Hand-over after the visit to the packing-machine builder.

They need an AC servo motor with a holding brake for the vertical axis of a small pick-and-place machine, so that the load stays up when the power fails. They take 10,000 a year. Spares go out by parcel from their web shop, and most returns are for damaged leads.

**Performance**
- 400 W on their 230 V drive (8.5 A peak): 1.27 N·m continuous at 3,000 rpm, 3.8 N·m peak, 4,500 rpm at most.
- Rotor inertia, brake included: at most 3.5 × 10⁻⁵ kg·m².
- Brake: holds 1.3 N·m unpowered, releases on 24 V ±10%.
- Feedback: 2,000 lines per turn, index and commutation signals, 5 V.
- Shaft load: 196 N sideways, 18 mm out from the mounting face, and 68 N along the axis.
- 15,000 running hours.

**Fit**
- 60 mm square flange, 50 h7 pilot 3 mm high, four M5 screws on a 70 mm circle, tightened from the motor's side.
- 14 h6 shaft ending 30 mm from the face, 25 mm usable, 5 mm key, M5 thread in its end.
- At most 180 mm behind the face. The body stays within the flange's square, except on the lead side, where it may reach 50 mm from the axis.
- At most 2.5 kg with leads.
- Leads at least 1 m long, ending in the round plugs of their harness: 9-way, shell size 13, for power and brake; 28-way, shell size 17, for feedback.

**Use**
- Indoors at up to 40 °C, bolted to a 250 mm square metal plate. IP40.
- A 50 N tug on a lead must not reach its connections.
- A damaged lead must be changeable with the motor in the machine, without disturbing the brake or the feedback alignment.

**Price**
They will pay about 150 euros. Processes and suppliers are open.

---

## What the loads ask

400 W at 3,000 rpm is 1.27 N·m. The side load acts 26 mm ahead of the front bearing's centre, and the bearings stand 120.5 mm apart. The rear one therefore takes 196 × 26 / 120.5 = 42 N and the front one 238 N. The brake must hold with worn or dusty faces, so I size it at a friction of 0.25.

## Choices inside a 60 mm square

| Question | Chosen | Alternative | Why it loses |
|---|---|---|---|
| Rotor | 27.2 mm × 50 mm | 35 mm × 30 mm, same torque | 20 mm shorter, but inertia rises to over 4 × 10⁻⁵ kg·m² |
| Middle of the body | Sawn extrusion | Die-cast tube | 1° of draft over 59 mm takes 1 mm from a 3 mm wall |
| | | Milled from solid | Flutes and long holes cut in every piece; the price rules it out |
| Brake place | Behind the stator | Behind the flange | Its wires would have to pass the stator |
| Brake faces | Two | One | 0.25 × 157 N × 17.15 mm = 0.67 N·m, half of what is needed |
| Leads | Plugged in | Soldered | A damaged lead would mean a returned motor |

From the flange back come the front shield (19.5 mm), stator frame (59), lead housing (15), rear housing with brake (41), gasket gap (1.7) and encoder cover (25.8): 162 mm. Flutes along the corners let a key reach the M5 screws.

## Torque from a slim rotor

Twelve teeth face eight poles across 0.4 mm of air. Rated torque is a shear of 1.27 / (2π × 0.0136² × 0.05) = 22 kPa on the rotor, moderate for neodymium magnets. The magnets sit in three rows, each turned on by 5°, a third of the 15° between detents, to smooth the cogging.

Each tooth carries 50 turns of 0.53 mm wire, four coils in series to a phase. I estimate 0.53 N·m/A. At 8.5 A that is 4.5 N·m before saturation, against 3.8 asked. At 4,500 rpm the winding generates 0.53 / √3 × 471 = 144 V, well under 230 V.

Heat is the harder limit. Weaker hot magnets and drag raise the rated current from 1.27 / 0.53 = 2.4 A to about 2.7 A. In a hot phase of 2.9 Ω, copper loss is then 3 × 2.7² × 2.9 = 63 W. I expect about 130 °C in a class F winding, hence PPS insulators.

The stack is shrunk into the frame with 0.09 mm of interference. At 105 °C the aluminium grows away by 11 × 10⁻⁶ × 54 × 85 = 0.05 mm, so 0.04 mm remains; a tongue in a groove backs it up.

## Shaft and bearings

A sealed 6202 is held at the front. A sealed 6000 floats at the rear against a wave spring. The spring gives 73 to 101 N over the tolerances in length, more than the 68 N thrust, so the rotor stays on its front shoulder. A spring 10% soft may give only 66 N; the rotor can then move back 0.1 mm, until a circlip stops the front bearing.

With a forward thrust and a spring 10% stiff, the front bearing carries 111 + 68 = 179 N axially. Its equivalent load is 0.56 × 238 + 1.8 × 179 = 456 N. With a rating of 7.65 kN, (7,650 / 456)³ million turns is about 26,000 h at 3,000 rpm, or 17,500 h at 4,500.

Bending under that bearing is 196 × 26 / 331 mm³ = 15 MPa. Even if the circlip groove beside it triples the stress locally, that is 46 MPa, against a fatigue strength of over 200 MPa for C45. The rotor core's 0.036 mm shrink fit puts about 360 MPa of hoop stress in its 2.8 mm wall. Mild steel would yield, so the core is 42CrMo4.

## Holding the load with the power gone

Six springs of 26 N clamp a lined disc between armature and plate. Torque is 2 × 0.35 × 157 × 17.15 mm = 1.9 N·m, and 1.35 N·m at a friction of 0.25. The disc slides on a square hub, and three spacers set the 0.2 mm gap.

At 21.6 V and hot, I estimate a pull of 240 N over the new gap and 170 N at 0.3 mm, where the brake is worn out. A wall in the lead housing keeps most lining dust from the magnets.

At a friction of 0.25 holding takes 152 N, and the worn springs give 154 N. Springs 10% soft, a common tolerance, leave 139 N and 1.19 N·m, so the 1.3 N·m is missed. Springs of 169 N when worn would cure that, but 10% stiff they reach 186 N, beyond the magnet's 170 N. The brake also has only 0.05 to 0.1 mm of wear before it may fail to lift, so it is for holding, not stopping, yet a power cut can catch the load on its way down.

The motor can't be released until three things are worked out: the wear of such stops, from the customer's load, speed and number of power cuts; springs that hold at the low end of their tolerance; and a magnet that lifts them at the high end after that wear. The 18 mm still free in length can take a longer coil, but its heat must suit the encoder board. The model doesn't have these yet: it still shows the 26 N springs and the weaker magnet.

## Feedback that can be aligned

A 32 mm glass disc turns between an emitter in the moulded base and a sensor under the board. The base turns ±6° in its slots to line the commutation tracks up with the magnets. It is bored to its pilot with 0.03 mm of play, so the mask stays on the track.

## Pieces at 10,000 a year

| Pieces | Material | Process and what it asks |
|---|---|---|
| Front shield, lead and rear housings, encoder cover | Aluminium A380 | Die cast with draft; fits and seats machined |
| Stator frame | Aluminium 6063-T6 | Extruded with flutes, groove and screw holes; sawn, bored |
| 98 laminations | M400-50A | Stamped, bonded |
| Two insulators | PPS-GF40 | Moulded, parted at the stack face |
| Shaft | C45 | Turned, milled, ground |
| Rotor core, brake hub | 42CrMo4 | Turned; hub also milled and broached |
| Balance rings | Brass C360 | Turned |
| Brake body | 11SMnPb30 | Turned, milled |
| Armature, brake plate | DC01 | Blanked, ground flat |
| Brake disc | Stainless 304 | Stamped, broached |
| Brake lining | Bakelite | Hot pressed round the disc, faced |
| Brake spacers, gasket stops | Stainless 303 | Turned |
| Brake springs | Spring steel | Coiled |
| Encoder base; lead hoods | PBT-GF30; its V0 grade | Moulded; base then bored |
| Encoder hub | Aluminium 6061-T6 | Turned |
| Two circuit boards | FR4 | Etched |
| Gasket | NBR | Die cut |

Bearings, magnets, wire, brake coil, code disc, connectors, keys and screws are bought.

## Leads that take the knocks

The power lead carries three phases, earth and two brake wires. The feedback lead carries 5 V and the signals on seven pairs, and the screen. Inside the motor each ends in plug connections and an earth lug, and both leave through the same design of hood. A crimped ferrule bears on the hood's front wall through the grommet's lip, so a tug stops there. The power lead comes off once its hood is lifted; the feedback lead also needs the encoder cover off. Neither touches the brake or the encoder base.

## Closing it up

1. Wind the stator, solder its board, varnish it and shrink it into the frame.
2. Build and balance the rotor; fit front bearing and brake hub.
3. Close the brake on a mandrel, try it on the bench and screw it into the lead housing.
4. Put the rotor in the front shield, then the frame over it. Power the brake so that its disc slides onto the hub, and draw all up with four M3 × 70 screws.
5. Fit rear bearing, wave spring, rear housing and encoder. Plug in the feedback lead before closing the cover, then fit the power lead and both hoods.

## Against the brief

| Target | Verdict |
|---|---|
| 400 W, 1.27 N·m at 40 °C on the plate | To be tested; winding temperature is an estimate |
| 3.8 N·m at 8.5 A; 4,500 rpm on 230 V | To be tested; 4.5 N·m before saturation, 144 V |
| Inertia 3.5 × 10⁻⁵ kg·m² | Met by estimate, about 3 × 10⁻⁵ |
| Brake 1.3 N·m | Missed: at a friction of 0.25, 1.35 new and 1.32 worn, but 1.21 and 1.19 with springs 10% soft; to be tested once strengthened |
| Release at 24 V ±10% | Missed once worn: an estimated 170 N, where springs that surely hold can need 186 N; to be tested with the stronger springs and magnet, new and worn |
| 2,000 lines, index, commutation, 5 V | Met |
| 196 N and 68 N | Met: 46 MPa at the shaft's groove, against over 200; a circlip takes the thrust if the spring is soft |
| 15,000 h | Fatigue life met; grease life to be tested |
| Flange, pilot, shaft, key, thread | Met: 60 mm with holes on 70 mm; 49.99 × 3 mm; 13.995 mm, 25 mm usable, ending at 30 mm; 5 mm; M5 |
| 180 mm; 60 mm square; 50 mm on the lead side | Met: 162; 60; 43.8 |
| 2.5 kg | Met by estimate, 2.2 |
| Leads 1 m, harness plugs | Met: 1.1 and 1.2 m |
| IP40 | Shaft gap 0.5 mm; whole motor to be tested |
| 50 N tug | To be tested |
| Lead change in the machine | Met |
| 150 euros | Not costed; extrusion, die castings and the common hood serve it |

These weak spots remain:

- The braked shaft can rock about 0.8°: 0.5° at the hub's square and 0.3° at the armature.
- There is no shaft lip seal, so oil or spray at the flange will get in and could reach the brake. This stays open: the buyer must say whether either occurs there, and if so a seal must be added.
- I expect about 95 °C at the encoder board, whose socket is rated to 105 °C; it must be measured along with the winding.

design.py (build123d, millimetres) builds the pieces and their assembly, and ends with product, the parts list, where each made piece names the folder of its shop programs. Its other words: bodies: what moves as one, the first standing still; joins: how the copies of a body hold; joints: a tree, each at 0 in the pose drawn; after: joints that move first; stops: copies that meet at the end of a range; springs: their two ends; cables: drawn only; order: each copy with the way it comes from, and how far; show: about six seconds of the product at work; stands: false if it is held, hung or bolted down; mounted: what a wall, door or bench holds; part_of: the larger machine; in_place: wound, tied or threaded where it sits; carries: the load of its use; yearly: how many are made in a year; spec: the ratings, loads, sizes and flows of such a product; drives: what moves each axis; tools: tool points with their payload. Part 1 of 3:

FILE: design.py
"""AC servo motor, 60 mm flange, 400 W at 230 V, with 24 V holding brake and 2000-line encoder.

Pieces are built along z, which runs from the mounting face to the rear; their +y is the side of the leads.
"""
import math

from build123d import *


# ---- Body
AXIS_HEIGHT = 80
FLANGE, FLANGE_R, EAR = 60, 4.5, 5.5
FLUTE, FLUTE_R, LOBE_R = 19.5, 4.5, 2.5  # corner flutes, along which a key reaches the mounting screws
SHIELD_L, FRAME_L, LEAD_L, REAR_L, GASKET_GAP, BODY_L = 19.5, 59, 15, 41, 1.7, 162
Z_FRAME = SHIELD_L
Z_LEAD = Z_FRAME + FRAME_L
Z_REAR = Z_LEAD + LEAD_L
Z_BACK = Z_REAR + REAR_L
Z_COVER = Z_BACK + GASKET_GAP
COVER_L = BODY_L - Z_COVER
DRAFT, LONG_DRAFT, ROOM_DRAFT, PIN_DRAFT, POCKET_DRAFT = 1, 0.7, 1.3, 2, 3
STOCK, LEAD_IN, BREAK, SMALL_BREAK = 0.5, 0.5, 0.3, 0.2  # machining stock of the castings, and chamfers
CAST_R, DRILL_POINT = 0.8, 140
PITCH = {2.5: 0.45, 3: 0.5, 5: 0.8}
CLEAR = {2.5: 2.9, 3: 3.4}

# ---- Front shield: servo flange 60, pilot 50 h7, four holes for M5 on a 70 circle
PILOT_D, PILOT_H = 49.99, 3
MOUNT_R, MOUNT_D, MOUNT_CORE = 35, 5.5, 4.8
POCKET_IN, POCKET_OUT, POCKET_RIB = 20.5, 23.3, 7.4
POCKET_DEPTH = 5.5
RECESS_D, RECESS_DEPTH, SHAFT_HOLE = 37.5, 1, 16
TIE_R, TIE_ANGLE, HEAD_BORE = 29.75, 31, 6
TIE_SEAT, TIE_L = 14.5, 70
FRONT_BEARING = (15, 35, 11, 21.4)  # 6202-2RS C3: bore, outside, width, over the inner ring
Z_FRONT_BEARING, CLIP_ROOM_R, FRONT_WALL = 2.5, 14.5, 2.5
RING_GROOVE_D, RING_GROOVE_W, RING_T = 37, 1.6, 1.5  # DIN 472 groove for a bore of 35
SHIELD_HUB_R, SHIELD_HUB_END, SHIELD_FLOOR, SHIELD_ROOM_R = 20.5, 17, 6, 25.4
SPIGOT_L, SPIGOT_PLAY, FRONT_REGISTER, REGISTER = 2.5, 0.04, 53, 54
DOWEL_R, DOWEL_ANGLE, DOWEL_D, DOWEL_L, DOWEL_SLIP = 29.25, 19, 2, 6, 2.1
DOWEL_DRILL, DOWEL_DEPTH = 1.9, 4
LOBE_CORE_R, LOBE_CORE_D, SHIELD_CORE_DEPTH = 30, 4, 15  # cored holes in the free lobes

# ---- Housings and cover
FRAME_RAW_BORE = 52  # as extruded
LEAD_ROOM_R, LEAD_ROOM_L, PARTITION, PARTITION_HOLE = 25.5, 13, 3, 23
BRAKE_SEAT = LEAD_ROOM_L + PARTITION
TIE_THREAD, FREE_LOBE_CORE = 9, 4.5
WIRE_R, WIRE_ANGLE, WIRE_HOLE, WIRE_HOLE_R = 22, 150, 8, 19.4  # way of the brake's tails, wide enough for their socket
SCREW_R, HOUSING_SCREW_ANGLE, COVER_SCREW_ANGLE = 29, 60, 30
HOUSING_SCREW_L, COVER_SCREW_L, ENGAGED = 40, 25, 6
COVER_SEAT = COVER_SCREW_L - ENGAGED - GASKET_GAP
ROOM_R, CHANNEL_W, CORED_HEAD_BORE = 26.6, 5, 6.5
REAR_FLOOR, REAR_WEB, FLOOR_FACE_R = 30.8, 3.2, 26.2
REAR_HUB_R, REAR_RIM_R, REAR_RIB = 16.3, 24.4, 6
REAR_BEARING = (10, 26, 8, 15.1)  # 6000-2RS C3
# The wave spring gives 90 N; over the stack's tolerance of -0.5 to +0.75 that is 101 to 73 N, more than the rated thrust of 68 N.
Z_REAR_BEARING, WAVE_GAP = 124.5, 2.5
REAR_SEAT_END = Z_REAR_BEARING + REAR_BEARING[2] + WAVE_GAP - Z_REAR
TAIL_HOLE, SEAT_RELIEF_R = 11, 9.5
ENCODER_PILOT_D, ENCODER_PILOT_H, BASE_SCREW_R = 30, 3.5, 21
COVER_WALL, COVER_BOSS_R, COVER_EDGE_R = 2.2, 4.4, 1.2
GASKET_T, GASKET_INSET, GASKET_STOP_D = 2, 0.3, 5.5  # steel stops round the screws keep its squeeze at 15 %

# ---- Lead outlets: each lead is a finished harness that is plugged in and earthed before its hood goes over it
# Places on a hood's seat are measured across the motor, and forward from the hood's back.
POWER_SEAT, POWER_PAD_W, FEEDBACK_SEAT = 30.2, 32, 29.5  # the power hood's nose clears the frame
Z_POWER_HOOD, Z_FEEDBACK_HOOD = Z_REAR, 160.7
HOOD_SCREWS, EARTH, HOOD_TAP_DEPTH = [(10.3, 4), (-10.3, 12.3)], (10.3, 11.3), 10
POWER_WINDOW, BRAKE_WINDOW = (0, 6, 13.4, 7, 1.5), (-10.2, 5.2, 4.2, 5.8, 1.5)  # place, width, length, corner
FEEDBACK_WINDOW, WINDOW_DEPTH = (0, 5.7, 11.2, 7, 3), 9.5
BUSH_WALL, WINDOW_BUSH_L = 0.5, 4
HOOD_W, HOOD_BOX_L, HOOD_L, HOOD_H, HOOD_RIDGE_W, HOOD_WALL, HOOD_R = 30, 15.8, 24.4, 13.6, 9.6, 1.3, 1.8
HOOD_NOSE_W, HOOD_EAR_T, HEAD_ROOM, HOOD_HOLE, LEAD_RISE = 13.4, 2, 2.8, 8.6, 6.2
GROMMET_D, GROMMET_LIP, GROMMET_NOSE, CRIMP_FLATS, CRIMP_L = 10.4, 1, 6, 10.5, 3.5
LUG_T, LUG_L, LUG_BARREL, LOCK_WASHER_T, WASHER_T = 0.8, 8.5, 3, 0.4, 0.5
LEAD_D = 7
GROMMET_GRIP, CRIMP_BITE, JAW_BITE = 0.2, 0.5, 0.5  # off the jacket's diameter
CORE_D, BRAKE_WIRE_D, PAIR_D, EMITTER_WIRE_D = 1.5, 1, 1.1, 0.6
CORE_PITCH, CORE_BEND, PAIR_BEND, LOOP_R, LOOP_RISE = 1.55, 5.5, 4.3, 21.5, 1.8
POWER_SOCKET, POWER_PITCH, POWER_MOUTH, POWER_PLUG_PROUD = (12.4, 7.1, 5.2), 4.2, 23.6, 7  # three ways
BRAKE_SOCKET, BRAKE_PITCH, BRAKE_BARB, BRAKE_SOCKET_PROUD, BRAKE_PLUG_PROUD = (4, 9, 5.6), 2, 0.4, 1, 1.8  # two ways

# A phase has 2 ohm cold. The winding is of class F, and rated on a 250 mm plate at 40 deg C.
TEETH, STACK_L, SHEET_T, STATOR_D, STATOR_BORE, Z_STACK = 12, 50, 0.5, 54.09, 28, 25.5
SHEET_FILM = 0.01  # insulation and bond line of each sheet; the sheets are counted to the stack's height
SHEETS = round(STACK_L / (SHEET_T + SHEET_FILM))
# A tongue on the stack lies in a groove of the frame: it clocks the stator, and takes the torque when heat eases the shrink fit.
TONGUE_ANGLE, TONGUE_W, TONGUE_TIP, TONGUE_R, TONGUE_PLAY = 75, 3, 28, 0.5, 0.3
HALF_PITCH = 180 / TEETH
TOOTH_W, TOOTH_ROOT, SLOT_FLOOR, SHOE_TIP, SLOT_MOUTH, SLOT_R = 3.8, 15.4, 23.9, 14.75, 2, 0.5
# From wire to iron it is 2.8 round a liner's end, and as far under the wedge and out through the lined mouth.
LINER_T, LINER_EDGE, WEDGE_HEAD, WEDGE_STEM = 0.2, 14.1, (15.1, 15.95), 0.5
INSULATOR_D, INSULATOR_BORE, INSULATOR_T, CROWN = 50, 28.1, 2.6, 0.6
LINER_L = STACK_L + 2 * INSULATOR_T
FRONT_LIP, TERMINAL_LIP, LIP_BACK, INNER_LIP_H, OUTER_LIP_H = (14.1, 3.7), (13.7, 5.7), 16, 5.6, 7.8  # a lip's inner face and width
PEG_R, PEG_HOLE, PEG_PLAY, PEG_L = 24.4, 1.2, 0.05, 1.5
TAB_R, TAB_T, TAB_W, TAB_ANGLES = 24.5, 0.85, 2, (15, 195, 315)  # uneven, so that the board fits one way
COIL_IN, COIL_OUT, NEEDLE_GAP, COIL_WIRE = 16.05, 23.55, 1.4, 0.53  # the winder's needle is 1.2 wide
PIN_R, PIN_ANGLE, PIN_D, PIN_L, PIN_SUNK, PIN_HOLE = 14.95, 6.5, 0.6, 7.5, 2.6, 0.9
BOARD_T, RING_BOARD_D, RING_BOARD_BORE, PHASE_PAD_Y, PHASE_PAD_HOLE = 1.6, 49.4, 24, 19.8, 1.2
Z_STACK_END = Z_STACK + STACK_L
Z_RING_BOARD = Z_STACK_END + OUTER_LIP_H

# ---- Rotor: eight poles, 0.4 of air
# Three rows of magnets, each turned on by a third of the 15 degrees between detents, leave under 1 % of the rated torque as cogging.
POLES, ROWS, MAGNET_ARC, MAGNET_L = 8, 3, 43, 16.6
ROW_STEP = 360 / math.lcm(TEETH, POLES) / ROWS
ROTOR_BORE, CORE_OD, MAGNET_OD, ROTOR_D, BALANCE_D, BALANCE_L = 16, 21.6, 26.8, 27.2, 25.6, 4
BALANCE_BORE = ROTOR_BORE - 0.01  # reamed under, so that the brass still grips the hot shaft
BOND = 0.02  # glue line

# ---- Brake: 2 faces x 0.35 x 157 N x 17.2 mm = 1.9 N m, and still the rated 1.3 at a friction of 0.25
# At 21.6 V and 120 deg C the coil pulls with 240 N over the new gap; it lifts the springs until the gap has worn to 0.3.
BRAKE_D, BRAKE_BORE, BRAKE_L, BRAKE_GAP, BRAKE_SEAT_PLAY = 51, 13, 19.5, 0.2, 0.1
GROOVE_IN, GROOVE_OUT, GROOVE_DEPTH, TERMINAL_W, TERMINAL_DEPTH = 12.2, 19.2, 15.8, 6, 4.5
COIL_SUNK, POTTING = 0.5, 0.1
SPACER_R, SPACER_D, SPACER_BORE, NOTCH_W, NOTCH_RELIEF = 21.7, 5, 3.2, 5.1, 0.3
BRAKE_SCREW_R, BRAKE_SCREW_ANGLE, BRAKE_DOWEL_ANGLE = 20.6, 60, 270
SPRINGS, SPRING_R, SPRING_POCKET_D, SPRING_POCKET_DEPTH = 6, 22.3, 4.3, 13.8
SPRING_D, SPRING_WIRE, SPRING_COILS, SPRING_FREE = 4, 0.7, 13, 19
SPRING_FITTED = SPRING_POCKET_DEPTH + BRAKE_GAP
PLATE_T, PLATE_BORE, SINK_D, SINK_DEPTH = 2.8, 24, 6.72, 1.86
# The lining is pressed round the disc's notched rim and finished on both faces with it, so that no glue line counts in the gap.
DISC_D, DISC_T, DISC_NOTCHES, DISC_NOTCH_D, LINING_BORE, LINING_D, LINING_T = 35.2, 1.2, 6, 3, 31, 37.6, 4
HUB_BORE, HUB_D, HUB_FLATS, HUB_L, HUB_COLLAR, HUB_PLAY, HUB_KEYWAY, HUB_LEAD_IN = 12, 21.5, 17, 9, 4.5, 0.06, 7.8, 0.7
SPACER_L = LINING_T + PLATE_T + BRAKE_GAP  # spacer +0.01, armature -0.01 and lining -0.03 give a gap of 0.20 to 0.25
Z_PLATE = Z_LEAD + BRAKE_SEAT
Z_LINING = Z_PLATE + PLATE_T
Z_ARMATURE = Z_LINING + LINING_T
Z_BRAKE = Z_LINING + SPACER_L
HUB_CLEAR = 0.6  # from the armature
Z_HUB = Z_ARMATURE - HUB_CLEAR - HUB_L

# ---- Encoder: magnets and code disc are bonded in jigs that are clocked on the keyseat and the set screw; the base's slots take up the rest
BASE_D, BASE_T, DECK_D, DECK_H, DECK_HOLE, BASE_SWING, BASE_PLAY = 48, 2, 35, 5.3, 12, 12, 0.03
POST_R, POST_ANGLES, POST_D, POST_H, POST_HOLE, POST_HOLE_DEPTH = 19, (30, 150, 210, 330), 4.9, 14, 1.8, 7
BOARD_PEGS, BOARD_PEG_HOLE, PEG_POST_D = [(side * 20.4, -2.5) for side in (-1, 1)], 2, 3.2
TRACK_R, EMITTER_D, EMITTER_H, TOWER_W, TOWER_H, TOWER_SLOT = 13.5, 4.7, 4, 7.8, 9.5, 1.4
MASK_W, MASK_T, MASK_SUNK, MASK_GAP, CODE_DISC_D, CODE_DISC_T = 6, 0.5, 0.35, 0.3, 32, 1
CODE_HUB_BORE, CODE_HUB_D, CODE_HUB_L, CODE_FLANGE_D, CODE_FLANGE_T, SET_SCREW_Z, SET_SCREW_L = 7, 14, 13, 18, 2, 9.7, 4
CODE_HUB_FLOAT = 0.5  # the hub slides either way to set the mask's gap on a shim
CODE_BOARD_D, CODE_BOARD_FLATS, CODE_BOARD_BORE, BOARD_HOLE = 46, 35, 15.5, 2.5
SOCKET, SOCKET_MOUTH, PLUG_PROUD = (16, 5.35, 3.4), 16.5, 2  # Pico-Clasp, 14 ways
EMITTER_PADS = [(side * 9.5, -15.6) for side in (-1, 1)]
Z_CODE_DISC = Z_BACK + TOWER_H + MASK_T + MASK_GAP
Z_CODE_HUB = Z_CODE_DISC - CODE_FLANGE_T
Z_CODE_BOARD = Z_BACK + POST_H

# ---- Shaft: end 14 h6 x 25 with a DIN 6885 keyseat and an M5 centre hole
Z_NOSE, NOSE_D, NOSE_L, CENTRE_SINK = -30, 14, 25, 7
NOSE_THREAD, NOSE_THREAD_DEPTH, NOSE_DRILL_DEPTH = 5, 12, 15
KEY_ANGLE = 100
KEY = (5, 20, 3)  # width, length, depth of the seat
HUB_KEY = (4, 8, 2.5)
Z_KEY, Z_HUB_KEY = -18, Z_HUB + HUB_L / 2
CLIP_GROOVE_D, CLIP_GROOVE_W, CLIP_T = 14.3, 1.1, 1  # DIN 471 groove for a shaft of 15
Z_TAIL, FLAT_R, FLAT_L, TAIL_CENTRE = 156.5, 3, 7, 3
BEARING_PRESS, PRESS, SLIP = 0.004, 0.036, 0.01  # the bearings' journals are k5
SHAFT_STEPS = [  # diameter, where it ends, whether it is ground
    (NOSE_D - 0.005, Z_NOSE + NOSE_L, True),
    (FRONT_BEARING[0] + BEARING_PRESS, Z_FRONT_BEARING + FRONT_BEARING[2], True),
    (19, Z_STACK - BALANCE_L, False),  # collar
    (ROTOR_BORE + PRESS, Z_STACK_END + BALANCE_L + LEAD_IN, True),
    (14, Z_HUB, False),
    (HUB_BORE + PRESS, Z_ARMATURE, True),
    (11.8, Z_REAR_BEARING, False),
    (REAR_BEARING[0] + BEARING_PRESS, Z_REAR + REAR_SEAT_END, True),
    (9.6, Z_CODE_HUB - CODE_HUB_FLOAT, False),
    (CODE_HUB_BORE - SLIP, Z_TAIL, True),
]

# ---- Plugs: circular plastic series, shell sizes 13 and 17
PLUG_NOSE, PLUG_COLLAR, PLUG_L, PLUG_PITCH, SADDLE_L, CONTACT_TIP = 13, 2.5, 26, 3.2, 8, 6
POWER = dict(nose=21, collar=27.5, thread=19.05, shell=22.5, length=55, ribs=12, saddle=23, pin=1.6, pitch=3.9, rows=(3, 3, 3), used=(0, 1, 2, 4, 6, 8))
FEEDBACK = dict(nose=28, collar=35, thread=23.81, shell=29.5, length=58, ribs=16, saddle=28, pin=1, pitch=3, rows=(3, 5, 6, 6, 5, 3), used=range(6, 21))
POWER_POSE = (-10, -35.5, 10.6, 77, 12)  # mouth x, y, z, heading, rise
FEEDBACK_POSE = (-54, -29, 17.5, 57, 0)
# The leads lie coiled under the motor, 1.1 and 1.2 m long.
POWER_RUN = [
    (-11, 48.5, 38.5), (-31.5, 50.5, 30.5), (-44.5, 67, 25.5), (-46.5, 89, 21), (-42.5, 111, 16), (-26, 125.5, 16.5), (-4.5, 121.5, 17.5),
    (5.5, 102, 15), (-3, 82, 17.5), (-24.5, 76.5, 15.5), (-45.5, 84, 12.5), (-66, 94, 11), (-86, 105, 11), (-107, 114, 13.5),
    (-128, 109, 17), (-137.5, 89.5, 15), (-129.5, 69, 10.5), (-117, 50, 8), (-104.5, 31, 5), (-88, 16, 4), (-66.5, 14, 9.5),
    (-49, 18, 23.5), (-33.5, 12, 38.5), (-14, 2.5, 45), (7, -5.5, 50), (29, -7.5, 53.5), (51.5, -5, 57.5), (71, 5.5, 59.5),
    (75.5, 27, 56), (62, 42.5, 47.5), (44.5, 49.5, 35.5), (27.5, 44.5, 21.5), (20, 27, 9.5), (25.5, 6, 5), (42.5, -8.5, 4.5),
    (64.5, -6.5, 3.5), (76.5, 12.5, 4.5), (79.5, 34.5, 9.5), (80, 56, 16.5), (79.5, 78.5, 21), (66, 95.5, 18.5), (45.5, 95.5, 11),
    (28.5, 80.5, 11), (17.5, 61, 16), (9.5, 40.5, 21.5),
]
FEEDBACK_RUN = [
    (-12, 114, 42.5), (-33, 115, 39), (-46, 132.5, 37), (-39, 153, 35), (-18.5, 160, 31.5), (3.5, 155, 27), (22.5, 143, 25.5),
    (37.5, 126, 26.5), (49.5, 107, 29), (58, 86.5, 33), (64.5, 66, 41), (70, 44.5, 44.5), (70.5, 23.5, 36.5), (65.5, 3.5, 28),
    (47.5, -8.5, 28), (26, -3.5, 32.5), (7.5, 8.5, 37), (-9.5, 23, 38.5), (-26, 38.5, 37.5), (-42, 55, 37), (-56.5, 72, 37),
    (-73, 87.5, 37.5), (-94.5, 88, 41), (-107, 70.5, 45.5), (-101.5, 49, 45.5), (-87.5, 31, 45.5), (-72.5, 14.5, 47), (-53.5, 2, 46.5),
    (-32.5, -6.5, 45.5), (-10.5, -10.5, 45.5), (11.5, -7.5, 42.5), (31, 3.5, 39.5), (48.5, 17.5, 36.5), (63.5, 34.5, 36.5), (66.5, 56.5, 36),
    (54, 71.5, 26), (38, 67.5, 11.5), (32.5, 48, 3.5), (40.5, 27, 5.5), (55.5, 10.5, 9), (76.5, 5.5, 11.5), (94, 19, 10),
    (98, 40.5, 6.5), (90.5, 62, 5), (75.5, 79, 5), (57, 92, 4), (36, 100, 4), (13.5, 99, 5.5), (-4, 86, 8.5),
    (-12, 65, 12), (-14.5, 43, 16),
]


# ---------------------------------------------------------------- shared sketches and features
def polar(r, angle):
    return r * math.cos(math.radians(angle)), r * math.sin(math.radians(angle))


def circle_of(r, first, count):
    return [polar(r, first + 360 * k / count) for k in range(count)]


def lean(height, draft):
    return height * math.tan(math.radians(draft))


def level(z):
    return Plane.XY.offset(z)


def section(*points):
    """A half section through (r, z) points, to revolve about z."""
    with BuildSketch(Plane.XZ) as sketch:
        with BuildLine():
            Polyline(*points, close=True)
        make_face()
    return sketch.sketch


def ring_section(bore, outside, length, inner=0.0, outer=0.0):
    """The half section of a ring, with chamfers at the bore and at the rim."""
    a, b = bore / 2, outside / 2
    corners = [(a, inner), (a + inner, 0), (b - outer, 0), (b, outer), (b, length - outer), (b - outer, length), (a + inner, length), (a, length - inner)]
    return section(*dict.fromkeys(corners))


def ring(bore, outside, length, inner=0.0, outer=0.0):
    with BuildPart() as piece:
        revolve(ring_section(bore, outside, length, inner, outer), Axis.Z)
    return piece.part


def drilled(d, depth):
    """A drilled hole with its point, from z = 0 down."""
    with BuildPart() as hole:
        revolve(section((0, 0), (d / 2, 0), (d / 2, -depth), (0, -depth - lean(d / 2, 90 - DRILL_POINT / 2))), Axis.Z)
    return hole.part


def tapped(d, depth):
    """A blind tapped hole, drilled three pitches deeper."""
    with BuildPart() as hole:
        add(drilled(d - PITCH[d], depth + 3 * PITCH[d]))
        Cylinder(d / 2, depth, align=(Align.CENTER, Align.CENTER, Align.MAX))
    return hole.part


def discs(z, d, places):
    with BuildSketch(level(z)) as sketch:
        with Locations(*places):
            Circle(d / 2)
    return sketch.sketch


def body_outline(z, inset=0.0):
    """The fluted square of the body."""
    with BuildSketch(level(z)) as sketch:
        Rectangle(FLANGE - 2 * inset, 2 * (FLUTE - inset))
        Rectangle(2 * (FLUTE - inset), FLANGE - 2 * inset)
        roots, tips = sketch.vertices().group_by(lambda v: round(math.hypot(v.X, v.Y)))
        fillet(roots, FLUTE_R + inset)
        fillet(sketch.vertices().sort_by_distance((0, 0, 0))[-len(tips):], LOBE_R - inset)
    return sketch.sketch


def room_outline(z, channels, bosses=()):
    """A round room with a channel out into some lobes and a screw boss in others."""
    with BuildSketch(level(z)) as sketch:
        Circle(ROOM_R)
        for angle in channels:
            with PolarLocations(SCREW_R - CHANNEL_W / 2, 4, angle):
                SlotCenterToCenter(CHANNEL_W, CHANNEL_W)
        for angle in bosses:
            with PolarLocations(SCREW_R, 4, angle):
                Circle(COVER_BOSS_R, mode=Mode.SUBTRACT)
        fillet(sketch.vertices().filter_by(lambda v: abs(math.hypot(v.X, v.Y) - ROOM_R) < 0.01 and abs(v.Y) > 1), 1.5)
    return sketch.sketch


def arc_pockets(inner, outer, depth, rib, count, corner):
    """Curved pockets from z = 0 up, between straight ribs of which the first lies on +x."""
    draw = lean(depth, POCKET_DRAFT)
    with BuildPart() as pockets:
        revolve(section((inner, 0), (outer, 0), (outer - draw, depth), (inner + draw, depth)), Axis.Z)
        with BuildSketch(level(depth)):
            with PolarLocations(outer, count):
                Rectangle(outer, rib + 2 * draw)
        extrude(amount=-depth, taper=POCKET_DRAFT, mode=Mode.SUBTRACT)
        fillet(pockets.edges().filter_by_position(Axis.Z, 1, depth + 1), corner)
    return pockets.part


def hood_seat(seat, z):
    """Its z points out of the housing and its y toward the flange."""
    return Pos(0, seat, z) * Rot(-90, 0, 0)


def window_outline(window, more=0.0):
    x, y, width, length, corner = window
    with BuildSketch() as sketch:
        with Locations((x, y)):
            RectangleRounded(width + 2 * more, length + 2 * more, corner + more)
    return sketch.sketch


def outlet_cuts(*windows):
    """The milled, unpainted seat of a lead hood and its earth lug, with windows and tapped holes."""
    with BuildPart() as cuts:
        Box(FLANGE, FLANGE, 2, align=STANDING)
        for window in windows:
            extrude(window_outline(window), -WINDOW_DEPTH)
        for d, places in ((2.5, HOOD_SCREWS), (3, [EARTH])):
            with Locations(*places):
                add(tapped(d, HOOD_TAP_DEPTH))
    return cuts.part


STANDING = (Align.CENTER, Align.CENTER, Align.MIN)
CENTRE = [(0, 0)]
MOUNT_HOLES = circle_of(MOUNT_R, 45, 4)
TIE_HOLES = circle_of(TIE_R, TIE_ANGLE, 4)
FREE_LOBES = circle_of(LOBE_CORE_R, 90 - TIE_ANGLE, 4)
HOUSING_SCREWS = circle_of(SCREW_R, HOUSING_SCREW_ANGLE, 4)
COVER_SCREWS = circle_of(SCREW_R, COVER_SCREW_ANGLE, 4)
BRAKE_SCREWS = circle_of(BRAKE_SCREW_R, BRAKE_SCREW_ANGLE, 3)
BRAKE_DOWEL = polar(SPACER_R, BRAKE_DOWEL_ANGLE)
SPACER_ANGLES = [WIRE_ANGLE + 60 + 120 * k for k in range(3)]
SPACERS = [polar(SPACER_R, angle) for angle in SPACER_ANGLES]
SPRING_PLACES = circle_of(SPRING_R, WIRE_ANGLE + 180 / SPRINGS, SPRINGS)
PEGS = [polar(PEG_R, side * TONGUE_ANGLE) for side in (-1, 1)]
PINS = [polar(PIN_R, (2 * k + 1) * HALF_PITCH + side * PIN_ANGLE) for k in range(TEETH) for side in (-1, 1)]
PHASE_PADS = [(k * POWER_PITCH, PHASE_PAD_Y) for k in (-1, 0, 1)]
BASE_SCREWS = circle_of(BASE_SCREW_R, 90, 2)
POSTS = [polar(POST_R, angle) for angle in POST_ANGLES]
DOWEL, REAR_DOWEL = circle_of(DOWEL_R, DOWEL_ANGLE, 2)
WIRE_WAY = polar(WIRE_HOLE_R, WIRE_ANGLE)
HOUSING_THREAD = ENGAGED + 1.5
OVER = Rot(180, 0, 0)


# ---------------------------------------------------------------- housings
def spigot_profile(register, face, way):
    """(r, z) over a turned spigot and down to its shoulder; way is +1 if it points to the rear."""
    r, end = (register - SPIGOT_PLAY) / 2, face + way * SPIGOT_L
    return [(r - BREAK, end), (r, end - way * BREAK), (r, face)]


def spigot_cut(register, face, way):
    profile, far = spigot_profile(register, face, way), face + 2 * way * SPIGOT_L
    return section((0, profile[0][1]), *profile, (FLANGE, face), (FLANGE, far), (0, far))


PILOT_PROFILE = [(PILOT_D / 2 - LEAD_IN, -PILOT_H), (PILOT_D / 2, LEAD_IN - PILOT_H), (PILOT_D / 2, 0)]
FRONT_SEAT = [(FRONT_BEARING[1] / 2 + LEAD_IN, SHIELD_HUB_END), (FRONT_BEARING[1] / 2, SHIELD_HUB_END - LEAD_IN), (FRONT_BEARING[1] / 2, Z_FRONT_BEARING)]
Z_RING = Z_FRONT_BEARING + FRONT_BEARING[2]
Z_RECESS = RECESS_DEPTH - PILOT_H


def front_shield_casting():
    nose, face, end = -PILOT_H - STOCK, SHIELD_L + STOCK, SHIELD_L + SPIGOT_L + STOCK
    seat, hole, wall = FRONT_BEARING[1] / 2 - BREAK, SHAFT_HOLE / 2 - STOCK, Z_RECESS + FRONT_WALL
    with BuildPart() as casting:
        with BuildSketch(level(-STOCK)):
            RectangleRounded(FLANGE, FLANGE, FLANGE_R)
        extrude(amount=EAR + STOCK, taper=DRAFT)
        extrude(body_outline(EAR, lean(EAR + STOCK, DRAFT)), face - EAR, taper=DRAFT)
        extrude(discs(-STOCK, PILOT_D + 2 * STOCK, CENTRE), -PILOT_H, taper=PIN_DRAFT)
        extrude(discs(face, FRONT_REGISTER + 2 * STOCK, CENTRE), SPIGOT_L, taper=PIN_DRAFT)
        # shaft hole, circlip room, bearing seat and the room for the coil ends
        room = section(
            (0, Z_RECESS), (hole, Z_RECESS), (hole + lean(FRONT_WALL, POCKET_DRAFT), wall),
            (CLIP_ROOM_R - lean(Z_FRONT_BEARING, POCKET_DRAFT), wall), (CLIP_ROOM_R, Z_FRONT_BEARING + STOCK),
            (seat - lean(SHIELD_HUB_END - Z_FRONT_BEARING, PIN_DRAFT), Z_FRONT_BEARING + STOCK), (seat, SHIELD_HUB_END),
            (SHIELD_HUB_R, SHIELD_HUB_END), (SHIELD_HUB_R + lean(SHIELD_HUB_END - SHIELD_FLOOR, PIN_DRAFT), SHIELD_FLOOR),
            (SHIELD_ROOM_R - lean(end - SHIELD_FLOOR, ROOM_DRAFT), SHIELD_FLOOR), (SHIELD_ROOM_R, end), (0, end)).face()
        corners = room.vertices().filter_by(lambda v: v.X > SHAFT_HOLE / 2 and round(v.Z, 2) in (wall, SHIELD_FLOOR))
        revolve(room.fillet_2d(CAST_R, corners), Axis.Z, mode=Mode.SUBTRACT)
        extrude(discs(nose, RECESS_D, CENTRE), Z_RECESS - nose, taper=POCKET_DRAFT, mode=Mode.SUBTRACT)
        add(Pos(0, 0, nose) * Rot(0, 0, 45) * arc_pockets(POCKET_IN, POCKET_OUT, POCKET_DEPTH + STOCK, POCKET_RIB, 4, 0.5), mode=Mode.SUBTRACT)
        extrude(discs(EAR, MOUNT_CORE, MOUNT_HOLES), -EAR - STOCK, taper=PIN_DRAFT, mode=Mode.SUBTRACT)
        extrude(discs(-STOCK, HEAD_BORE - STOCK, TIE_HOLES), TIE_SEAT, taper=PIN_DRAFT, mode=Mode.SUBTRACT)
        extrude(discs(face, LOBE_CORE_D, FREE_LOBES), -SHIELD_CORE_DEPTH, taper=PIN_DRAFT, mode=Mode.SUBTRACT)
    return casting.part


def make_front_shield():
    with BuildPart() as shield:
        add(front_shield_casting())
        revolve(section((0, -PILOT_H), *PILOT_PROFILE, (FLANGE, 0), (FLANGE, -2 * PILOT_H), (0, -2 * PILOT_H)), Axis.Z, mode=Mode.SUBTRACT)
        revolve(spigot_cut(FRONT_REGISTER, SHIELD_L, 1), Axis.Z, mode=Mode.SUBTRACT)
        revolve(section((0, SHIELD_HUB_END), *FRONT_SEAT, (0, Z_FRONT_BEARING)), Axis.Z, mode=Mode.SUBTRACT)
        extrude(discs(Z_RING, RING_GROOVE_D, CENTRE), RING_GROOVE_W, mode=Mode.SUBTRACT)
        extrude(discs(Z_RECESS, SHAFT_HOLE, CENTRE), FRONT_WALL, mode=Mode.SUBTRACT)
        extrude(discs(0, MOUNT_D, MOUNT_HOLES), EAR, mode=Mode.SUBTRACT)
        extrude(discs(0, HEAD_BORE, TIE_HOLES), TIE_SEAT, mode=Mode.SUBTRACT)
        extrude(discs(0, CLEAR[3], TIE_HOLES), SHIELD_L, mode=Mode.SUBTRACT)
        add(Pos(*DOWEL, SHIELD_L) * dowel_seat(), mode=Mode.SUBTRACT)
    return shield.part


def dowel_seat():
    """Reamed for half the pin's length."""
    with BuildPart() as hole:
        add(drilled(DOWEL_DRILL, DOWEL_DEPTH))
        extrude(discs(0, DOWEL_D, CENTRE), -DOWEL_L / 2)
    return hole.part


FRAME_BORE = [  # from the rear: the stator's seat, its shoulder, the front register
    (REGISTER / 2 + BREAK, FRAME_L), (REGISTER / 2, FRAME_L - BREAK), (REGISTER / 2, Z_STACK - Z_FRAME),
    (FRONT_REGISTER / 2, Z_STACK - Z_FRAME), (FRONT_REGISTER / 2, BREAK), (FRONT_REGISTER / 2 + BREAK, 0)]


def tongue_outline(play=0.0):
    with BuildSketch() as sketch:
        with PolarLocations(TONGUE_TIP + play, 1, TONGUE_ANGLE):
            RectangleRounded(TONGUE_W + play, TONGUE_W + play, TONGUE_R, align=(Align.MAX, Align.CENTER))
    return sketch.sketch


def frame_profile():
    with BuildSketch() as profile:
        add(body_outline(0))
        Circle(FRAME_RAW_BORE / 2, mode=Mode.SUBTRACT)
        add(tongue_outline(TONGUE_PLAY), mode=Mode.SUBTRACT)
        with Locations(*TIE_HOLES, *FREE_LOBES):
            Circle(CLEAR[3] / 2, mode=Mode.SUBTRACT)
    return profile.sketch


def make_stator_frame():
    with BuildPart() as frame:
        extrude(frame_profile(), FRAME_L)
        revolve(section((0, FRAME_L), *FRAME_BORE, (0, 0)), Axis.Z, mode=Mode.SUBTRACT)
        for end in (Pos(*DOWEL, 0) * OVER, Pos(*DOWEL, FRAME_L)):
            add(end * drilled(DOWEL_SLIP, DOWEL_DEPTH), mode=Mode.SUBTRACT)
    return frame.part


BRAKE_SEAT_R = (BRAKE_D + BRAKE_SEAT_PLAY) / 2
BRAKE_RECESS = [(BRAKE_SEAT_R + BREAK, LEAD_L + SPIGOT_L), (BRAKE_SEAT_R, LEAD_L + SPIGOT_L - BREAK), (BRAKE_SEAT_R, BRAKE_SEAT)]


def lead_housing_casting():
    nose, face, wall, floor = -SPIGOT_L - STOCK, LEAD_L + STOCK, LEAD_ROOM_L, BRAKE_SEAT + STOCK
    with BuildPart() as casting:
        extrude(body_outline(-STOCK), face + STOCK, taper=DRAFT)
        with BuildSketch(level(-STOCK)):  # pad under the hood
            Rectangle(POWER_PAD_W, POWER_SEAT + STOCK, align=(Align.CENTER, Align.MIN))
        extrude(amount=face + STOCK, taper=DRAFT)
        extrude(discs(-STOCK, REGISTER + 2 * STOCK, CENTRE), -SPIGOT_L, taper=PIN_DRAFT)
        extrude(discs(face, REGISTER + 2 * STOCK, CENTRE), SPIGOT_L, taper=PIN_DRAFT)
        extrude(discs(nose, 2 * LEAD_ROOM_R, CENTRE), wall - nose, taper=PIN_DRAFT, mode=Mode.SUBTRACT)
        fillet(casting.edges().filter_by_position(Axis.Z, wall - 0.01, wall + 0.01), CAST_R)
        extrude(discs(face + SPIGOT_L, BRAKE_D - STOCK, CENTRE), floor - face - SPIGOT_L, taper=POCKET_DRAFT, mode=Mode.SUBTRACT)
        extrude(discs(wall, PARTITION_HOLE, CENTRE), floor - wall, taper=POCKET_DRAFT, mode=Mode.SUBTRACT)
        extrude(discs(wall, WIRE_HOLE, [WIRE_WAY]), floor - wall, taper=POCKET_DRAFT, mode=Mode.SUBTRACT)
        extrude(discs(face, LOBE_CORE_D, TIE_HOLES), TIE_THREAD - face, taper=PIN_DRAFT, mode=Mode.SUBTRACT)
        extrude(discs(-STOCK, LOBE_CORE_D, FREE_LOBES), FREE_LOBE_CORE, taper=POCKET_DRAFT, mode=Mode.SUBTRACT)
    return casting.part


def make_lead_housing():
    """The brake's plate is centred in the recess behind its partition, and clocked by a dowel."""
    with BuildPart() as housing:
        add(lead_housing_casting())
        revolve(spigot_cut(REGISTER, 0, -1), Axis.Z, mode=Mode.SUBTRACT)
        revolve(spigot_cut(REGISTER, LEAD_L, 1), Axis.Z, mode=Mode.SUBTRACT)
        revolve(section((0, LEAD_L + SPIGOT_L), *BRAKE_RECESS, (0, BRAKE_SEAT)), Axis.Z, mode=Mode.SUBTRACT)
        extrude(discs(0, 3, TIE_HOLES), TIE_THREAD, mode=Mode.SUBTRACT)
        extrude(discs(LEAD_ROOM_L, CLEAR[3], BRAKE_SCREWS), PARTITION, mode=Mode.SUBTRACT)
        for place in HOUSING_SCREWS:
            add(Pos(*place, LEAD_L) * tapped(3, HOUSING_THREAD), mode=Mode.SUBTRACT)
        for end in (Pos(*DOWEL, 0) * OVER, Pos(*REAR_DOWEL, LEAD_L), Pos(*BRAKE_DOWEL, BRAKE_SEAT)):
            add(end * dowel_seat(), mode=Mode.SUBTRACT)
        add(hood_seat(POWER_SEAT, Z_POWER_HOOD - Z_LEAD) * outlet_cuts(POWER_WINDOW, BRAKE_WINDOW), mode=Mode.SUBTRACT)
    return housing.part


REAR_REGISTER = [(REGISTER / 2 + BREAK, 0), (REGISTER / 2, BREAK), (REGISTER / 2, SPIGOT_L + STOCK)]
REAR_SEAT = [(REAR_BEARING[1] / 2 + BREAK, REAR_FLOOR), (REAR_BEARING[1] / 2, REAR_FLOOR + BREAK), (REAR_BEARING[1] / 2, REAR_SEAT_END)]
ENCODER_PILOT = [(ENCODER_PILOT_D / 2 - BREAK, REAR_L + ENCODER_PILOT_H), (ENCODER_PILOT_D / 2, REAR_L + ENCODER_PILOT_H - BREAK), (ENCODER_PILOT_D / 2, REAR_L)]


def rear_housing_casting():
    face, floor, web = REAR_L + STOCK, REAR_FLOOR - STOCK, REAR_FLOOR + REAR_WEB
    seat, shoulder, relief = REAR_BEARING[1] / 2 - BREAK, REAR_SEAT_END - STOCK, REAR_SEAT_END + STOCK
    with BuildPart() as casting:
        extrude(body_outline(-STOCK), face + STOCK, taper=LONG_DRAFT)
        extrude(discs(face, ENCODER_PILOT_D + 2 * STOCK, CENTRE), ENCODER_PILOT_H, taper=PIN_DRAFT)
        extrude(room_outline(-STOCK, (HOUSING_SCREW_ANGLE, COVER_SCREW_ANGLE)), floor + STOCK, taper=ROOM_DRAFT, mode=Mode.SUBTRACT)
        fillet(casting.edges().filter_by_position(Axis.Z, floor - 0.01, floor + 0.01), STOCK)
        revolve(section(
            (0, floor), (seat, floor), (seat - lean(shoulder - floor, PIN_DRAFT), shoulder), (SEAT_RELIEF_R, shoulder), (SEAT_RELIEF_R - BREAK, relief),
            (TAIL_HOLE / 2 + BREAK, relief), (TAIL_HOLE / 2, face + ENCODER_PILOT_H), (0, face + ENCODER_PILOT_H)), Axis.Z, mode=Mode.SUBTRACT)
        add(Pos(0, 0, face) * Rot(180, 0, 90) * arc_pockets(REAR_HUB_R, REAR_RIM_R, face - web, REAR_RIB, 2, 1.5), mode=Mode.SUBTRACT)
        extrude(discs(face, CORED_HEAD_BORE, HOUSING_SCREWS), HOUSING_SCREW_L - ENGAGED - face, taper=PIN_DRAFT, mode=Mode.SUBTRACT)
    return casting.part


def make_rear_housing():
    end = REAR_L + ENCODER_PILOT_H
    with BuildPart() as housing:
        add(rear_housing_casting())
        revolve(section((0, -1), (FLANGE, -1), (FLANGE, 0), *REAR_REGISTER, (FLOOR_FACE_R, SPIGOT_L + STOCK), (FLOOR_FACE_R, REAR_FLOOR),
                        *REAR_SEAT, (0, REAR_SEAT_END)), Axis.Z, mode=Mode.SUBTRACT)
        revolve(section((0, end), *ENCODER_PILOT, (FLANGE, REAR_L), (FLANGE, end + 1), (0, end + 1)), Axis.Z, mode=Mode.SUBTRACT)
        for d, places in ((CLEAR[3], HOUSING_SCREWS), (3, COVER_SCREWS), (2.5, BASE_SCREWS)):
            extrude(discs(REAR_L, d, places), REAR_FLOOR - STOCK - REAR_L, mode=Mode.SUBTRACT)
        add(Pos(*REAR_DOWEL) * OVER * drilled(DOWEL_SLIP, DOWEL_DEPTH), mode=Mode.SUBTRACT)
    return housing.part


def encoder_cover_casting():
    roof, seat = COVER_L - COVER_WALL, COVER_SEAT
    with BuildPart() as casting:
        extrude(body_outline(0), COVER_L, taper=LONG_DRAFT)
        fillet(casting.edges().group_by(Axis.Z)[-1], COVER_EDGE_R)
        extrude(room_outline(0, (HOUSING_SCREW_ANGLE,), (COVER_SCREW_ANGLE,)), roof, taper=ROOM_DRAFT, mode=Mode.SUBTRACT)
        fillet(casting.edges().filter_by_position(Axis.Z, roof - 0.01, roof + 0.01), CAST_R)
        extrude(discs(COVER_L, CORED_HEAD_BORE, COVER_SCREWS), seat - COVER_L, taper=PIN_DRAFT, mode=Mode.SUBTRACT)
        extrude(discs(0, CLEAR[3] + 2 * lean(seat, ROOM_DRAFT), COVER_SCREWS), seat, taper=ROOM_DRAFT, mode=Mode.SUBTRACT)
    return casting.part


def make_encoder_cover():
    with BuildPart() as cover:
        add(encoder_cover_casting())
        add(hood_seat(FEEDBACK_SEAT, Z_FEEDBACK_HOOD - Z_COVER) * outlet_cuts(FEEDBACK_WINDOW), mode=Mode.SUBTRACT)
    return cover.part


def make_cover_gasket():
    with BuildPart() as gasket:
        extrude(body_outline(0, GASKET_INSET), GASKET_T)
        Hole(REAR_RIM_R)
        with Locations(*COVER_SCREWS):
            Hole(GASKET_STOP_D / 2)
    return gasket.part


def make_gasket_stop():
    return ring(SPACER_BORE, GASKET_STOP_D, GASKET_GAP)


HOOD_FRONT = HOOD_L - HOOD_WALL - lean(LEAD_RISE, LONG_DRAFT)  # the inside of its front wall, at the lead
CRIMP_BACK = HOOD_FRONT - GROMMET_LIP - CRIMP_L


def hood_plan(inset):
    """A box with a narrow nose, and a corner left out for each screw's head."""
    (rear_x, rear_y), (_, front_y) = HOOD_SCREWS
    side, nose, step_x, step_y = HOOD_W / 2 - inset, HOOD_NOSE_W / 2 - inset, rear_x - HEAD_ROOM - inset, rear_y + HEAD_ROOM + inset
    box, end, notch = HOOD_BOX_L - inset, HOOD_L - inset, front_y - HEAD_ROOM - inset
    corners = [(-side, inset), (step_x, inset), (step_x, step_y), (side, step_y), (side, box), (nose, box), (nose, end), (-nose, end), (-nose, notch), (-side, notch)]
    hollow = [(step_x, step_y), (nose, box), (-nose, notch)]
    with BuildSketch() as plan:
        Polygon(*corners, align=None)
        for corner in corners:
            fillet(plan.vertices().sort_by_distance(corner)[0], CAST_R + inset if corner in hollow else HOOD_R - inset)
    return plan.sketch


def hood_body(inset):
    """Gabled; inset gives the room inside."""
    top, ridge = HOOD_H - inset, HOOD_RIDGE_W / 2 - lean(inset, 22.5)
    with BuildPart() as body:
        extrude(hood_plan(inset), top, taper=LONG_DRAFT)
        with BuildSketch(Plane.XZ):
            Polygon((-ridge - top, 0), (ridge + top, 0), (ridge, top), (-ridge, top), align=None)
        extrude(amount=-HOOD_L, mode=Mode.INTERSECT)
    return body.part


def arch(width):
    """A notch round the lead, open toward the seat; it lies across y."""
    foot = width / 2 + lean(LEAD_RISE, DRAFT)
    with BuildSketch(Plane.XZ) as sketch:
        with BuildLine():
            Polyline((-width / 2, LEAD_RISE), (-foot, 0), (foot, 0), (width / 2, LEAD_RISE))
            ThreePointArc((width / 2, LEAD_RISE), (0, LEAD_RISE + width / 2), (-width / 2, LEAD_RISE))
        make_face()
    return sketch.sketch


def hood_room():
    """The nose's walls hold the crimp ring's flats against twist; the front wall takes a pull on the lead, and a rib a push."""
    roof = HOOD_H - HOOD_WALL
    with BuildPart() as room:
        add(hood_body(HOOD_WALL))
        with BuildSketch(level(roof)):
            with Locations((0, CRIMP_BACK)):
                Rectangle(HOOD_NOSE_W, HOOD_WALL, align=(Align.CENTER, Align.MAX))
        extrude(amount=-roof, taper=LONG_DRAFT, mode=Mode.SUBTRACT)
        extrude(Pos(0, HOOD_BOX_L) * arch(LEAD_D + 2 * SMALL_BREAK), CRIMP_BACK + 1 - HOOD_BOX_L, dir=(0, 1, 0))
        extrude(Pos(0, CRIMP_BACK + 1) * arch(HOOD_HOLE), HOOD_L - CRIMP_BACK, dir=(0, 1, 0))
    return room.part


def make_lead_hood():
    """Stands on z = 0 with its back at y = 0; the lead leaves toward +y"""
    with BuildPart() as hood:
        add(hood_body(0))
        with BuildSketch():
            RectangleRounded(HOOD_W, HOOD_BOX_L, HOOD_R, align=(Align.CENTER, Align.MIN))
        extrude(amount=HOOD_EAR_T, taper=LONG_DRAFT)
        add(hood_room(), mode=Mode.SUBTRACT)
        extrude(discs(0, CLEAR[2.5], HOOD_SCREWS), HOOD_EAR_T, mode=Mode.SUBTRACT)
    return hood.part


# ---------------------------------------------------------------- stator
def slot_corners():
    """One slot, centred on +x, from its mouth round to its mouth."""
    flank = [Vector(x, TOOTH_W / 2).rotate(Axis.Z, -HALF_PITCH) for x in (TOOTH_ROOT, math.sqrt(SLOT_FLOOR**2 - TOOTH_W**2 / 4))]
    half = [(STATOR_BORE / 2 - 1, -SLOT_MOUTH / 2), (SHOE_TIP, -SLOT_MOUTH / 2), *((p.X, p.Y) for p in flank)]
    return [*half, (SLOT_FLOOR, 0), *((x, -y) for x, y in reversed(half))]


def slot_outline():
    with BuildSketch() as slot:
        Polygon(*slot_corners(), align=None)
        fillet(slot.vertices(), SLOT_R)
    return slot.sketch


def toothed_ring(bore, outside):
    with BuildSketch() as sketch:
        Circle(outside / 2)
        Circle(bore / 2, mode=Mode.SUBTRACT)
        with PolarLocations(0, TEETH):
            add(slot_outline(), mode=Mode.SUBTRACT)
    return sketch.sketch


def make_lamination():
    with BuildPart() as lamination:
        extrude(toothed_ring(STATOR_BORE, STATOR_D), SHEET_T)
        extrude(tongue_outline(), SHEET_T)
        extrude(discs(0, PEG_HOLE, PEGS), SHEET_T, mode=Mode.SUBTRACT)
    return lamination.part


def insulator(inner, lip_width):
    """Two pegs locate it on the stack; a wall and twelve lips keep the end turns off the housing and the rotor."""
    wall, rim, draw = SLOT_FLOOR + 0.05, INSULATOR_D / 2, lean(OUTER_LIP_H - INSULATOR_T, DRAFT / 2)
    with BuildPart() as bobbin:
        with BuildSketch():
            with Locations((inner, 0)):
                Rectangle(LIP_BACK - inner, lip_width, align=(Align.MIN, Align.CENTER))
        extrude(amount=INNER_LIP_H - INSULATOR_T, taper=DRAFT / 2)
        # the wire turns over a rounded crown
        with BuildSketch(Plane.YZ.offset(TOOTH_ROOT)):
            with BuildLine():
                arc = ThreePointArc((0.2 - TOOTH_W / 2, 0), (0, CROWN), (TOOTH_W / 2 - 0.2, 0))
                Line(arc @ 1, arc @ 0)
            make_face()
        extrude(amount=(wall + rim) / 2 - TOOTH_ROOT)
    with BuildPart() as piece:
        extrude(toothed_ring(INSULATOR_BORE, INSULATOR_D), INSULATOR_T)
        revolve(section((wall, INSULATOR_T), (rim, INSULATOR_T), (rim - draw, OUTER_LIP_H), (wall + draw, OUTER_LIP_H)), Axis.Z)
        with Locations((0, 0, INSULATOR_T)), PolarLocations(0, TEETH, HALF_PITCH):
            add(bobbin.part)
        extrude(discs(0, PEG_HOLE - PEG_PLAY, PEGS), -PEG_L)
        chamfer(piece.edges().group_by(Axis.Z)[0], BREAK)
    return piece.part


def make_end_insulator():
    """At the front, where liners and wedges slide in past its narrow lips."""
    return insulator(*FRONT_LIP)


def make_terminal_insulator(pin_seats=True):
    """At the rear: the two pins of each coil are moulded into its lip, and three tabs clock the connection board."""
    with BuildPart() as piece:
        add(insulator(*TERMINAL_LIP))
        if pin_seats:
            extrude(discs(INNER_LIP_H, PIN_D, PINS), -PIN_SUNK, mode=Mode.SUBTRACT)
        with BuildSketch(level(OUTER_LIP_H)):
            with Locations(*(Rot(0, 0, angle) * Pos(TAB_R, 0) for angle in TAB_ANGLES)):
                Rectangle(TAB_T, TAB_W)
        extrude(amount=BOARD_T, taper=DRAFT)
    return piece.part


def make_terminal_pin():
    with BuildPart() as pin:
        Cylinder(PIN_D / 2, PIN_L, align=STANDING)
        chamfer(pin.edges().sort_by(Axis.Z)[-1], SMALL_BREAK)
    return pin.part


def lined_slot():
    with BuildSketch() as slot:
        add(slot_outline())
        offset(amount=-LINER_T)
    return slot.sketch


def make_slot_liner():
    """It runs on over the backs of the shoes and down the slot's mouth."""
    with BuildPart() as liner:
        with BuildSketch():
            add(slot_outline())
            add(lined_slot(), mode=Mode.SUBTRACT)
            Rectangle(2 * LINER_EDGE, STATOR_D, mode=Mode.SUBTRACT)
        extrude(amount=LINER_L)
    return liner.part


def make_slot_wedge():
    """Its head shuts the slot's mouth, and its stem parts the two phases."""
    inner, outer = WEDGE_HEAD
    with BuildPart() as wedge:
        with BuildSketch():
            with Locations((inner, 0)):
                Rectangle(outer - inner, 2 * TOOTH_W, align=(Align.MIN, Align.CENTER))
                Rectangle(COIL_OUT - inner, WEDGE_STEM, align=(Align.MIN, Align.CENTER))
            add(lined_slot(), mode=Mode.INTERSECT)
        extrude(amount=LINER_L)
    return wedge.part

def make_stator_coil():
    """Round the tooth on +x, with the middle of the stack at z = 0."""
    width, length = TOOTH_W + 2 * LINER_T, LINER_L + 2 * CROWN
    wrap, pins = STACK_L / 2 + INNER_LIP_H + 0.1, [polar(PIN_R, side * PIN_ANGLE) for side in (-1, 1)]
    with BuildPart() as coil:
        for x in (COIL_IN, COIL_OUT):
            build = lean(x, HALF_PITCH) - (NEEDLE_GAP + width) / 2
            with BuildSketch(Plane.YZ.offset(x)):
                RectangleRounded(width + 2 * build, length + 2 * build, CROWN + build)
        loft(ruled=True)
        Cylinder(COIL_OUT, 2 * length, rotation=(0, 0, 180), mode=Mode.INTERSECT)
        with BuildSketch(Plane.YZ):
            RectangleRounded(width, length, CROWN)
        extrude(amount=STATOR_D / 2, mode=Mode.SUBTRACT)
        with BuildSketch(Plane.YZ.offset(COIL_OUT)):  # the slot's round corners
            Rectangle(width + 2 * SLOT_R, LINER_L)
        extrude(amount=-2 * SLOT_R, taper=45, mode=Mode.SUBTRACT)
        # start and finish of the wire are each wrapped three times round a pin
        extrude(discs(wrap, PIN_D + 2 * COIL_WIRE, pins), 3 * COIL_WIRE)
        with BuildSketch(Plane.YZ.offset(pins[0][0])):
            with Locations(*((y, wrap + COIL_WIRE * 0.6) for _, y in pins)):
                Circle(COIL_WIRE / 2)
        extrude(amount=COIL_OUT - PIN_R - 1)
        extrude(discs(wrap, PIN_D, pins), 3 * COIL_WIRE, mode=Mode.SUBTRACT)
    return coil.part


def make_connection_board():
    with BuildPart() as board:
        with BuildSketch():
            Circle(RING_BOARD_D / 2)
            Circle(RING_BOARD_BORE / 2, mode=Mode.SUBTRACT)
            with Locations(*(Rot(0, 0, angle) * Pos(TAB_R - TAB_T / 2 - 0.15, 0) for angle in TAB_ANGLES)):
                RectangleRounded(2 * TAB_W, TAB_W + 0.3, 0.5, align=(Align.MIN, Align.CENTER), mode=Mode.SUBTRACT)
            for d, places in ((PIN_HOLE, PINS), (PHASE_PAD_HOLE, PHASE_PADS)):
                with Locations(*places):
                    Circle(d / 2, mode=Mode.SUBTRACT)
        extrude(amount=BOARD_T)
    return board.part


# ---------------------------------------------------------------- rotor
def shaft_profile(stock=0.0):
    """(r, z) from nose to tail, with a chamfer on each step; stock is left on the ground journals."""
    radii = [d / 2 + stock * ground for d, _, ground in SHAFT_STEPS]
    starts = [Z_NOSE] + [z for _, z, _ in SHAFT_STEPS]
    points = []
    for before, r, after, start, (d, end, _) in zip([0] + radii, radii, radii[1:] + [0], starts, SHAFT_STEPS):
        for other, z, way in ((before, start, 1), (after, end, -1)):
            foot = other if r - other < 2 * BREAK else d / 2 - (BREAK if other else LEAD_IN)
            points += [(r, z)] if other > r else [(foot, z), (r, z + way * (r - foot))][::way]
    return list(dict.fromkeys((round(r, 4), round(z, 4)) for r, z in points))


def make_shaft():
    with BuildPart() as shaft:
        revolve(section((0, Z_NOSE), *shaft_profile(), (0, Z_TAIL)), Axis.Z)
        add(Pos(0, 0, Z_FRONT_BEARING - CLIP_GROOVE_W) * ring(CLIP_GROOVE_D, SHAFT_HOLE, CLIP_GROOVE_W), mode=Mode.SUBTRACT)
        add(Pos(0, 0, Z_NOSE) * OVER * drilled(NOSE_THREAD - PITCH[NOSE_THREAD], NOSE_DRILL_DEPTH), mode=Mode.SUBTRACT)
        extrude(discs(Z_NOSE, NOSE_THREAD, CENTRE), NOSE_THREAD_DEPTH, mode=Mode.SUBTRACT)
        revolve(section((0, Z_NOSE), (CENTRE_SINK / 2, Z_NOSE), (0, Z_NOSE + CENTRE_SINK / 2)), Axis.Z, mode=Mode.SUBTRACT)
        revolve(section((0, Z_TAIL), (TAIL_CENTRE / 2, Z_TAIL), (0, Z_TAIL - lean(TAIL_CENTRE / 2, 60))), Axis.Z, mode=Mode.SUBTRACT)
        for (width, length, depth), d, z in ((KEY, NOSE_D, Z_KEY), (HUB_KEY, HUB_BORE, Z_HUB_KEY)):
            with BuildSketch(Plane.YZ.offset(d / 2 - depth)):
                with Locations((0, z)):
                    SlotOverall(length, width, rotation=90)
            extrude(amount=width, mode=Mode.SUBTRACT)
        with Locations((FLAT_R, 0, Z_TAIL)):  # flat for the encoder hub's set screw
            Box(CODE_HUB_BORE, CODE_HUB_BORE, FLAT_L, align=(Align.MIN, Align.CENTER, Align.MAX), mode=Mode.SUBTRACT)
    return shaft.part


def make_rotor_core():
    return ring(ROTOR_BORE, CORE_OD, STACK_L, LEAD_IN, BREAK)


def make_balance_ring():
    return ring(BALANCE_BORE, BALANCE_D, BALANCE_L, BREAK, BREAK)


def make_magnet():
    with BuildPart() as magnet:
        revolve(ring_section(CORE_OD + 2 * BOND, MAGNET_OD, MAGNET_L), Axis.Z, MAGNET_ARC)
    return magnet.part


def make_magnet_band():
    return ring(MAGNET_OD, ROTOR_D, STACK_L)


# ---------------------------------------------------------------- brake
def make_brake_body():
    with BuildPart() as body:
        revolve(ring_section(BRAKE_BORE, BRAKE_D, BRAKE_L, BREAK, LEAD_IN), Axis.Z)
        revolve(ring_section(2 * GROOVE_IN, 2 * GROOVE_OUT, GROOVE_DEPTH), Axis.Z, mode=Mode.SUBTRACT)
        extrude(discs(0, SPRING_POCKET_D, SPRING_PLACES), SPRING_POCKET_DEPTH, mode=Mode.SUBTRACT)
        extrude(discs(0, 3, SPACERS), BRAKE_L, mode=Mode.SUBTRACT)
        extrude(terminal_outline(0, TERMINAL_W, BRAKE_D), TERMINAL_DEPTH, mode=Mode.SUBTRACT)
    return body.part


def terminal_outline(z, width, reach):
    """From the middle of the coil's groove out through the outer pole."""
    start = (GROOVE_IN + GROOVE_OUT) / 2
    with BuildSketch(level(z)) as sketch:
        with PolarLocations(start, 1, WIRE_ANGLE):
            Rectangle(reach - start, width, align=(Align.MIN, Align.CENTER))
    return sketch.sketch


def make_brake_coil():
    """Its potted terminal block lies in the slot of the outer pole."""
    with BuildPart() as coil:
        extrude(discs(COIL_SUNK, 2 * (GROOVE_OUT - POTTING), CENTRE), GROOVE_DEPTH - COIL_SUNK)
        Hole(GROOVE_IN + POTTING)
        extrude(terminal_outline(COIL_SUNK, TERMINAL_W - 2 * POTTING, WIRE_R + 2), TERMINAL_DEPTH - POTTING - COIL_SUNK)
    return coil.part


PLATE_NOTCHES = [(WIRE_R, WIRE_ANGLE)]
ARMATURE_NOTCHES = PLATE_NOTCHES + [(SPACER_R - NOTCH_RELIEF, angle) for angle in SPACER_ANGLES]


def notched_plate(bore, notches):
    with BuildSketch() as sketch:
        Circle(BRAKE_D / 2)
        Circle(bore / 2, mode=Mode.SUBTRACT)
        with Locations(*(Rot(0, 0, angle) * Pos(r + NOTCH_W / 2, 0) for r, angle in notches)):
            SlotCenterToCenter(NOTCH_W, NOTCH_W, mode=Mode.SUBTRACT)
    return sketch.sketch


def make_armature():
    """Three of its notches slide on the spacers, which take the torque."""
    with BuildPart() as armature:
        extrude(notched_plate(BRAKE_BORE, ARMATURE_NOTCHES), PLATE_T)
    return armature.part


def make_brake_plate():
    """It is the brake's mounting flange too; the coil's tails pass through its notch."""
    with BuildPart() as plate:
        extrude(notched_plate(PLATE_BORE, PLATE_NOTCHES), PLATE_T)
        with Locations(*(Pos(*place) * OVER for place in SPACERS)):
            CounterSinkHole(SPACER_BORE / 2, SINK_D / 2, counter_sink_angle=90)
        for d, places in ((3, BRAKE_SCREWS), (DOWEL_SLIP, [BRAKE_DOWEL])):
            extrude(discs(0, d, places), PLATE_T, mode=Mode.SUBTRACT)
    return plate.part


def make_brake_spacer():
    return ring(SPACER_BORE, SPACER_D, SPACER_L, outer=SMALL_BREAK)


def make_brake_spring():
    return ring(SPRING_D - 2 * SPRING_WIRE, SPRING_D, SPRING_FITTED)


def make_brake_disc():
    with BuildPart() as disc:
        with BuildSketch():
            Circle(DISC_D / 2)
            RectangleRounded(HUB_FLATS + HUB_PLAY, HUB_FLATS + HUB_PLAY, DISC_T, rotation=45, mode=Mode.SUBTRACT)
            with PolarLocations(DISC_D / 2, DISC_NOTCHES, 180 / DISC_NOTCHES):
                Circle(DISC_NOTCH_D / 2, mode=Mode.SUBTRACT)
        extrude(amount=DISC_T)
    return disc.part
